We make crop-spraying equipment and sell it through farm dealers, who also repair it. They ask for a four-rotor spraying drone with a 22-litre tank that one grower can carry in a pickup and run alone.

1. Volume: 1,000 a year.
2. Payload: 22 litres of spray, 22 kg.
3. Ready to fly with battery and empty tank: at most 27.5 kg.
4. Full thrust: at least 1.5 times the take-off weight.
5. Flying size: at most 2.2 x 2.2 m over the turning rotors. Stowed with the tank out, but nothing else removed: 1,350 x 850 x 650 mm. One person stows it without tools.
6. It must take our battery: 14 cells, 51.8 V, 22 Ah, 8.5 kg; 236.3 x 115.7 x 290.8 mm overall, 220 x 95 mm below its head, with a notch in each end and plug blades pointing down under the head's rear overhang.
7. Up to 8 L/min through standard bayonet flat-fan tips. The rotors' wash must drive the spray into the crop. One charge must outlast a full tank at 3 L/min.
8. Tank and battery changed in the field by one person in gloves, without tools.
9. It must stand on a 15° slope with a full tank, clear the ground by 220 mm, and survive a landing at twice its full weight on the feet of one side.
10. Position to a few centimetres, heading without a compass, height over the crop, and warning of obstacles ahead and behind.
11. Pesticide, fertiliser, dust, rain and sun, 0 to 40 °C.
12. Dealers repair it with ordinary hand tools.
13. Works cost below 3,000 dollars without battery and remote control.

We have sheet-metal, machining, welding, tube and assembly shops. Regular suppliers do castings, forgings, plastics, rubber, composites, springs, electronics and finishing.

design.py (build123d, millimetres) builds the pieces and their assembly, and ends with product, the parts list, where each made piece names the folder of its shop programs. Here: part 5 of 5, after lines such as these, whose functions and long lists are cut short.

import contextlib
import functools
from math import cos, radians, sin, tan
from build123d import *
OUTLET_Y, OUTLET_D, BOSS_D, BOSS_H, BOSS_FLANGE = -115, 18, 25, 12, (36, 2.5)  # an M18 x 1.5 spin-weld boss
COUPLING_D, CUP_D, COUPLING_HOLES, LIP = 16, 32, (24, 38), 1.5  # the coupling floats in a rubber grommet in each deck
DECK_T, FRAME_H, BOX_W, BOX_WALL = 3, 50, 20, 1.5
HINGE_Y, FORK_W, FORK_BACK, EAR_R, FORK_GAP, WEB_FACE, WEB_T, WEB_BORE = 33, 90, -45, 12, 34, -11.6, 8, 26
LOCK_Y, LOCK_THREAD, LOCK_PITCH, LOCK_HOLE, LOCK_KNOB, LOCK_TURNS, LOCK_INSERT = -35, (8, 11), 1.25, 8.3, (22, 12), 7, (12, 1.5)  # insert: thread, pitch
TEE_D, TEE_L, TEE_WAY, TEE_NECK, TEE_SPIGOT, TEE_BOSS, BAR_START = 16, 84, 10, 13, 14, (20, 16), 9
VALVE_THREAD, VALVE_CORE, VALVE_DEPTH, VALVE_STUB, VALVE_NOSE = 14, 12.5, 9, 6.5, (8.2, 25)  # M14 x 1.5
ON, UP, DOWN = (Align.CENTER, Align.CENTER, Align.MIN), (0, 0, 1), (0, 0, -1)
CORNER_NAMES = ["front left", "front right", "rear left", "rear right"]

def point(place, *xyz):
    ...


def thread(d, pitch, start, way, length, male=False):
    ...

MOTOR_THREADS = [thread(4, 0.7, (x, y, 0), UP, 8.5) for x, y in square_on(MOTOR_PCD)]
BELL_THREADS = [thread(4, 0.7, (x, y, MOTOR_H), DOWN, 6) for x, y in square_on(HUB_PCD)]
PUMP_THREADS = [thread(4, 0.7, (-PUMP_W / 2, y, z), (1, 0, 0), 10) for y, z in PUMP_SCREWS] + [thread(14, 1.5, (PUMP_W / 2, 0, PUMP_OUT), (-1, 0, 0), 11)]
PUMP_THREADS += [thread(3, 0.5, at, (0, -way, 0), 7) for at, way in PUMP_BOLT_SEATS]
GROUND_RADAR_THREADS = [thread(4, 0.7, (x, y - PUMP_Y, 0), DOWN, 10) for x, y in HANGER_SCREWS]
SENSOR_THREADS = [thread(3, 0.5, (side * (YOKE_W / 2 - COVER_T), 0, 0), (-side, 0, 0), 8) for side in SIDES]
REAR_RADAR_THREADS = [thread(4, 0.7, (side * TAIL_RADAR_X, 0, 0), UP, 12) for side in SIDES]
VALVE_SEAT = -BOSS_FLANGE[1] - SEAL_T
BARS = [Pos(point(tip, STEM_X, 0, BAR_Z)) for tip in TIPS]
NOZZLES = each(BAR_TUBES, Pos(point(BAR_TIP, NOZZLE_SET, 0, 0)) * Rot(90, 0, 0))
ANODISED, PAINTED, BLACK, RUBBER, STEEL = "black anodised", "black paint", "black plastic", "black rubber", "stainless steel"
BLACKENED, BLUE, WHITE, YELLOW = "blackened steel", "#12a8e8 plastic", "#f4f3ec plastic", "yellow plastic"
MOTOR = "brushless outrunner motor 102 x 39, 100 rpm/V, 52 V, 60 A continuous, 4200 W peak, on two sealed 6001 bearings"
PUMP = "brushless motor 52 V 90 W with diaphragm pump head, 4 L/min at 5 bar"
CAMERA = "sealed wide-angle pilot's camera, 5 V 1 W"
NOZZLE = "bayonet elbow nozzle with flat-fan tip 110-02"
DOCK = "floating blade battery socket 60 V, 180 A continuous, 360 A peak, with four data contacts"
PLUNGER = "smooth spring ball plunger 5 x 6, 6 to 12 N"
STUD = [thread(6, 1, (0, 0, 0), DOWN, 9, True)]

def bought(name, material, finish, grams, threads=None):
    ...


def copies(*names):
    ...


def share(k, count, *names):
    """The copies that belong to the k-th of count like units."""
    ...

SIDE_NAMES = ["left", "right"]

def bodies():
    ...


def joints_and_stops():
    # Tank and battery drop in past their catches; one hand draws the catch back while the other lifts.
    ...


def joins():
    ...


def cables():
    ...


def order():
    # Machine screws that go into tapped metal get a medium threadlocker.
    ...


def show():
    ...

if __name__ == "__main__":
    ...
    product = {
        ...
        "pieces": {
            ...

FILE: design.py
            "Motor screw": {"bought": "ISO7380 M4x10", "finish": STEEL},
            "Hub screw": {"bought": "ISO7380 M4x10", "finish": BLACKENED},
            "Stem screw": {"bought": "ISO7380 M3x30", "finish": STEEL},
            "Clocking screw": {"bought": "ISO7380 M4x8", "finish": BLACKENED},
            "Bracket screw": {"bought": "ISO7380 M4x10", "finish": STEEL},
            "Pump screw": {"bought": "ISO7380 M4x10", "finish": STEEL},
            "Rear radar screw": {"bought": "ISO7380 M4x10", "finish": STEEL},
            "Front radar screw": {"bought": "ISO7380 M3x8", "finish": STEEL},
            "Camera screw": {"bought": "ISO7380 M3x8", "finish": STEEL},
            "Leg screw": {"bought": "ISO7380 M4x6", "finish": BLACKENED},
            "Driver screw": {"bought": "ISO7380 M4x10", "finish": STEEL},
            "Catch screw": {"bought": "ISO7380 M4x20", "finish": STEEL},
            "Hatch screw": {"bought": "ISO7380 M3x8", "finish": STEEL},
            "Rear bolt": {"bought": "ISO4762 M5x70", "finish": STEEL},
            "Frame bolt": {"bought": "ISO4762 M5x70", "finish": STEEL},
            "Corner bolt": {"bought": "ISO4762 M5x75", "finish": STEEL},
            "Socket bolt": {"bought": "ISO4762 M4x55", "finish": BLACKENED},
            "Pinch screw": {"bought": "ISO4762 M4x20", "finish": BLACKENED},
            "Antenna screw": {"bought": "ISO4762 M3x12", "finish": BLACKENED},
            "Band screw": {"bought": "ISO4762 M3x14", "finish": STEEL},
            "Skid bolt": {"bought": "ISO4762 M4x35", "finish": BLACKENED},
            "Board screw": {"bought": "ISO4762 M3x20", "finish": STEEL},
            "Saddle screw": {"bought": "ISO4762 M4x16", "finish": STEEL},
            "Lid screw": {"bought": "ISO7380 M4x10", "finish": STEEL},
            "Controller screw": {"bought": "ISO7380 M3x8", "finish": STEEL},
            "Tray screw": {"bought": "TAPPING 3.5x13", "finish": STEEL},
            "Tray board screw": {"bought": "ISO7380 M3x8", "finish": STEEL},
            "Tray lid screw": {"bought": "TAPPING 2.9x16", "finish": STEEL},
            "Bar screw": {"bought": "TAPPING 2.9x16", "finish": STEEL},
            "Bar seal": {"bought": "ORING 7x1.5"},
            "Frame nut": {"bought": "ISO7040 M5", "finish": STEEL},
            "Leg plate nut": {"bought": "ISO7040 M5", "finish": STEEL},
            "Angle nut": {"bought": "ISO7040 M5", "finish": STEEL},
            "Pivot nut": {"bought": "ISO10511 M10x1", "finish": STEEL},
            "Socket nut": {"bought": "ISO10511 M4", "finish": BLACKENED},
            "Antenna lock nut": {"bought": "ISO10511 M3", "finish": BLACKENED},
            "Band nut": {"bought": "ISO10511 M3", "finish": STEEL},
            "Skid nut": {"bought": "ISO10511 M4", "finish": BLACKENED},
            "Board nut": {"bought": "ISO10511 M3", "finish": STEEL},
            "Pivot washer": {"bought": "ISO7089 M10", "finish": STEEL},
            "Blade washer": bought("thrust washer 14 x 26 x 1", "acetal (POM)", BLACK, 0.5),
            "Antenna nut": {"bought": "ISO4035 M6", "finish": STEEL},
            "Bulkhead nut": {"bought": "ISO4035 M16x1.5", "finish": STEEL},
            "Clinch nut": {"bought": "CLINCH M4", "finish": STEEL},
            "Hatch nut": {"bought": "CLINCH M3", "finish": STEEL},
            "Lock keeper": {"bought": "ISO2338 4x30", "finish": STEEL},
            "Spigot pin": bought("coiled spring pin ISO 8750, 2 x 8", "stainless spring steel 301", STEEL, 0.15),
            "Tank pad": {"bought": "FOOT 20x6"},
            "Arm bumper": {"bought": "FOOT 20x14"},
            "Hinge bush": bought("flanged plain bush 12 x 14 x 13", "phosphor bronze", "bronze", 6),
            "Fork sleeve": bought("hardened flanged sleeve 12 x 14 x 13", "stainless steel 420", STEEL, 5),
            "Pivot spring": bought("two nested disc springs DIN 2093 A20, 20 x 10.2 x 1.1, 2.65 free, 3 kN at 2.3", "stainless spring steel 301", STEEL, 4),
            "Lock insert": bought("solid threaded insert M8 in M12 x 1.5, 8 long", "stainless steel 420", STEEL, 4,
                                  [thread(*LOCK_INSERT, (0, 0, 0), UP, WEB_T, True), thread(LOCK_THREAD[0], LOCK_PITCH, (0, 0, WEB_T), DOWN, WEB_T)]),
            "Lock detent": bought(PLUNGER, "stainless steel 303", STEEL, 0.4),
            "Detent ball": bought(PLUNGER, "stainless steel 420", STEEL, 0.3),
            "Motor controller": bought("potted sensorless FOC motor controller 60 V 80 A, 150 A peak, PWM and serial telemetry, screw terminals", "FR4", "green plastic", 120),
            "Motor base": bought(MOTOR, "aluminium", ANODISED, 100, MOTOR_THREADS),
            "Motor stator": bought(MOTOR, "steel", "steel", 340),
            "Motor winding": bought(MOTOR, "copper", "copper", 210),
            "Motor bell": bought(MOTOR, "aluminium", ANODISED, 200, BELL_THREADS),
            "Motor magnets": bought(MOTOR, "steel", "nickel", 85),
            "Bearing outer ring": bought(MOTOR, "steel", "steel", 15),
            "Bearing inner ring": bought(MOTOR, "steel", "steel", 7),
            "Blade screw": bought("flanged button screw M6 x 12 with locking patch", "stainless steel 304", BLACKENED, 5, [thread(6, 1, (0, 0, 0), DOWN, 12, True)]),
            "Blade spring": bought("three-turn wave spring 14.4 x 20 of 0.2 strip, 2.6 free, 40 N at 1.3", "stainless spring steel 301", STEEL, 0.7) | {"flexible": True},
            "Hose ferrule": bought("crimp ferrule for 8 mm hose", "stainless steel 304", STEEL, 1),
            "Lead bush": bought("four-hole sealing grommet 22 x 7.5", "rubber EPDM", RUBBER, 1.5),
            "Hose bush": bought("sleeve grommet 18 x 2", "rubber EPDM", RUBBER, 0.4),
            "Ear clamp": bought("one-ear hose clip 19", "stainless steel 304", BLACKENED, 4),
            "Drip valve": bought("diaphragm anti-drip valve with bleed knob and O-rings, M14 x 1.5, 0.7 bar", "PP", BLACK, 18, [thread(VALVE_THREAD, 1.5, (0, 0, 0), UP, VALVE_STUB, True)]),
            "Nozzle body": bought(NOZZLE, "PA6-GF30", BLACK, 10),
            "Nozzle seal": bought(NOZZLE, "rubber FKM", RUBBER, 0.7),
            "Nozzle tip": bought(NOZZLE, "acetal (POM)", BLUE, 1.2),
            "Nozzle cap": bought(NOZZLE, "acetal (POM)", BLUE, 9),
            "RTK antenna": bought("helical GNSS antenna, M6 stud", "ASA", BLACK, 22, STUD),
            "Radio antenna": bought("2.4 GHz rod antenna, M6 stud", "ASA", BLACK, 14, STUD),
            "Pump": bought(PUMP, "PP", BLACK, 340, PUMP_THREADS),
            "Pump rotor": bought(PUMP, "steel", "steel", 110),
            "Pump cover screw": {"bought": "ISO7380 M3x6", "finish": STEEL},
            "Pump driver": bought("potted brushless pump driver 60 V 5 A, PWM input", "aluminium", ANODISED, 140),
            "Flow meter": bought("Hall impeller flow meter 0.3 to 6 L/min, 12 V, open collector, two 8 mm push-in outlets", "acetal (POM)", BLACK, 85, [thread(14, 1.5, (0, 0, 0), (-1, 0, 0), 9, True)]),
            "Suction tee": bought("tee with two 12 mm push-in ends and a 10 mm hose tail", "acetal (POM)", BLACK, 14),
            "Coupling socket": bought("drop-in coupling socket with funnel, O-ring and empty-line sensor 12 V, open collector, M16 x 1.5", "PP", BLACK, 28, [thread(COUPLING_D, 1.5, (0, 0, -DECK_T), DOWN, 12, True)]),
            "Terrain radar": bought("terrain radar 24 GHz, 12 V 2 W, CAN", "PC", BLACK, 150, GROUND_RADAR_THREADS),
            "Front radar": bought("forward obstacle radar 77 GHz, 12 V 2 W, CAN", "aluminium", PAINTED, 70, SENSOR_THREADS),
            "Front camera": bought(CAMERA, "aluminium", PAINTED, 58, SENSOR_THREADS),
            "Camera glass": bought(CAMERA, "glass", "#22364a plastic", 2),
            "Rear radar": bought("rear obstacle radar 24 GHz, 12 V 2 W, CAN", "PC", WHITE, 90, REAR_RADAR_THREADS),
            "Battery": bought("managed lithium battery 14S 51.8 V 22 Ah in a hard case, with protection, fuse, thermistor, CAN and a switch in each end of its head", "PC", "#9aa3a8 plastic", 8500),
            "Battery socket": bought(DOCK, "PBT-GF30", BLACK, 60),
            "Battery contact": bought(DOCK, "copper", "brass", 15),
            "Socket mount": bought(DOCK, "silicone", RUBBER, 0.4),
            "Socket sleeve": bought(DOCK, "stainless steel 304", STEEL, 2),
            "Frame bush": bought("sleeve grommet 22 x 21", "rubber EPDM", RUBBER, 2),
            "Fork grommet": bought("sleeve grommet 26 x 6", "rubber EPDM", RUBBER, 1),
            "Socket grommet": bought("sleeve grommet 26 x 6", "rubber EPDM", RUBBER, 1),
            "Phase bush": bought("three-hole sealing grommet 14 x 7", "rubber EPDM", RUBBER, 0.5),
            "Loom sleeve left": bought("flexible cable conduit 16 x 13.6, 380 long", "PA6", BLACK, 22) | {"flexible": True},
            "Loom sleeve right": bought("flexible cable conduit 16 x 13.6, 380 long", "PA6", BLACK, 22) | {"flexible": True},
            "Loom clip": bought("stand-off conduit clip 16, M5 foot", "PA6", BLACK, 2),
            "Loom tie": bought("cable tie 4 wide", "PA6", BLACK, 0.5),
            "Board spacer": bought("nylon spacer 3.2 x 7 x 8", "PA6", WHITE, 0.3),
            "Tray board spacer": bought("nylon spacer 3.2 x 6 x 3", "PA6", WHITE, 0.1),
            "Damper pad": bought("self-adhesive damping pad 12 x 12 x 8, 0.9 N/mm", "foam", RUBBER, 0.2),
            "Tray vent": bought("self-adhesive membrane vent 13 on a polyester carrier", "PET", WHITE, 0.1),
            "Motor plug": bought("XT90PW keyed connector pair 90 A", "PA6", YELLOW, 15),
            "Pump plug": bought("XT30PW keyed connector pair 15 A", "PA6", YELLOW, 3),
            "Battery terminal": bought("M6 bolt terminal 350 A with ring lug and insulating boot", "brass C360", "brass", 20),
            "Signal plug": bought("JST GH latching connector pair, 4 ways", "PA6", WHITE, 0.4),
            "Controller plug": bought("JST GH latching connector pair, 4 ways, gold contacts", "PA6", WHITE, 0.4),
            "Rotor link plug": bought("JST GH latching connector pair, 8 ways", "PA6", WHITE, 0.6),
            "Spray link plug": bought("JST GH latching connector pair, 9 ways", "PA6", WHITE, 0.7),
            "Deck grommet": bought("membrane grommet 16 x 10 x 3", "rubber EPDM", RUBBER, 1),
            "Coupling grommet": bought("soft grommet 24 x 16 x 3", "rubber EPDM", RUBBER, 2),
            "Funnel grommet": bought("soft grommet 38 x 32 x 3", "rubber EPDM", RUBBER, 3),
            "Tray grommet": bought("membrane grommet 16 x 10 x 2", "rubber EPDM", RUBBER, 1),
            "RTK receiver": bought("dual-antenna RTK receiver module 5 V 1.5 W", "aluminium", ANODISED, 60),
            "Radio": bought("2.4 GHz control, telemetry and video radio module 5 V 2 W", "aluminium", "aluminium", 50),
            "Cap vent": bought("push-in umbrella vent valve 12", "silicone", WHITE, 1),
            "Strainer": bought("snap-in suction strainer 38, 80 mesh", "PP", WHITE, 6),
            "Outlet boss": bought("spin-weld tank boss M18 x 1.5", "HDPE", WHITE, 5, [thread(OUTLET_D, 1.5, (0, 0, -BOSS_FLANGE[1]), UP, BOSS_H + BOSS_FLANGE[1])]),
            "Outlet valve": bought("self-closing coupling nipple, M18 x 1.5", "PP", BLACK, 9, [thread(OUTLET_D, 1.5, (0, 0, VALVE_SEAT), UP, BOSS_H - VALVE_SEAT, True)]),
        },
        "bodies": bodies(),
        "joins": joins(),
        **joints_and_stops(),
        "drives": [*({"joint": f"{name} rotor", "by": share(k, 4, "Motor stator", "Motor magnets"), "rated": 5.5, "peak": 9, "speed": 22800, "brake": False} for k, name in enumerate(CORNER_NAMES)),
                   *({"joint": f"{name} pump", "by": share(k, 2, "Pump", "Pump rotor"), "rated": 0.2, "peak": 0.3, "speed": 21000, "brake": False} for k, name in enumerate(SIDE_NAMES))],
        "tools": [{"on": "Tank-1", "at": (0, -10, 520), "payload_kg": 22}],
        "balances": True,
        # 51.8 V (58.8 full), 132 A hovering, 330 A peak: battery, its fuse and switch, socket, a 16 mm2 lead in each side loom, the power board's terminals.
        #   Four motor controllers (80 A): XT90 plugs and 6 mm2 pairs through the arms, then three phase leads to each motor. No brakes or encoders.
        #   Two pump drivers (2 A): a 5 A fuse, an XT30 plug and a twin lead for each, then a three-core lead to the pump.
        # 12 V, three times 1 A: three converters on the power board, each behind its own fuse.
        #   A and B feed only the flight controller, each by its own link cable and diode; either carries it alone.
        #   C feeds three radars, two flow meters, the empty-line sensor and, through the motor controllers, four lamps: 0.65 A, with a resettable fuse in each branch.
        # 5 V, 1 A and 3.3 V, 0.1 A: on the flight controller; serial leads feed the RTK receiver and the radio, each with two coaxial leads to its antennas. The radio feeds the camera.
        # Signals: each rotor and pump has its own PWM line; the meters' pulses, the empty-line sensor, the rotors' telemetry and the pack's voltage have their own inputs.
        #   CAN, at 250 kbit/s with stubs under 1 m, serves only the radars and the battery's management.
        # Stop: the radio's disarm command or the loss of its PWM stops a drive; the battery's switch isolates the craft.
        # Liquid: strainer, dip hose, outlet valve, coupling, suction hose, tee, pumps, meters, four arm hoses, anti-drip valves, bars, eight nozzles.
        "cables": cables(),
        "order": order(),
        "show": show(),
        "carries": [{"on": ["Tank-1"], "newtons": 216}],
        "spec": {"grams": 27500, "volts": 51.8, "watts": 6700,
                 "flows": [{"of": "water", "bar": 5, "in": point(BARS[0], 0, 0, TEE_NECK + TEE_SPIGOT - 2), "out": point(NOZZLES[0], 0, 0, -40), "bore": 1}],
                 "loads": [{"on": hub, "newtons": 216, "way": UP} for hub in copies("Propeller hub")]},
    }
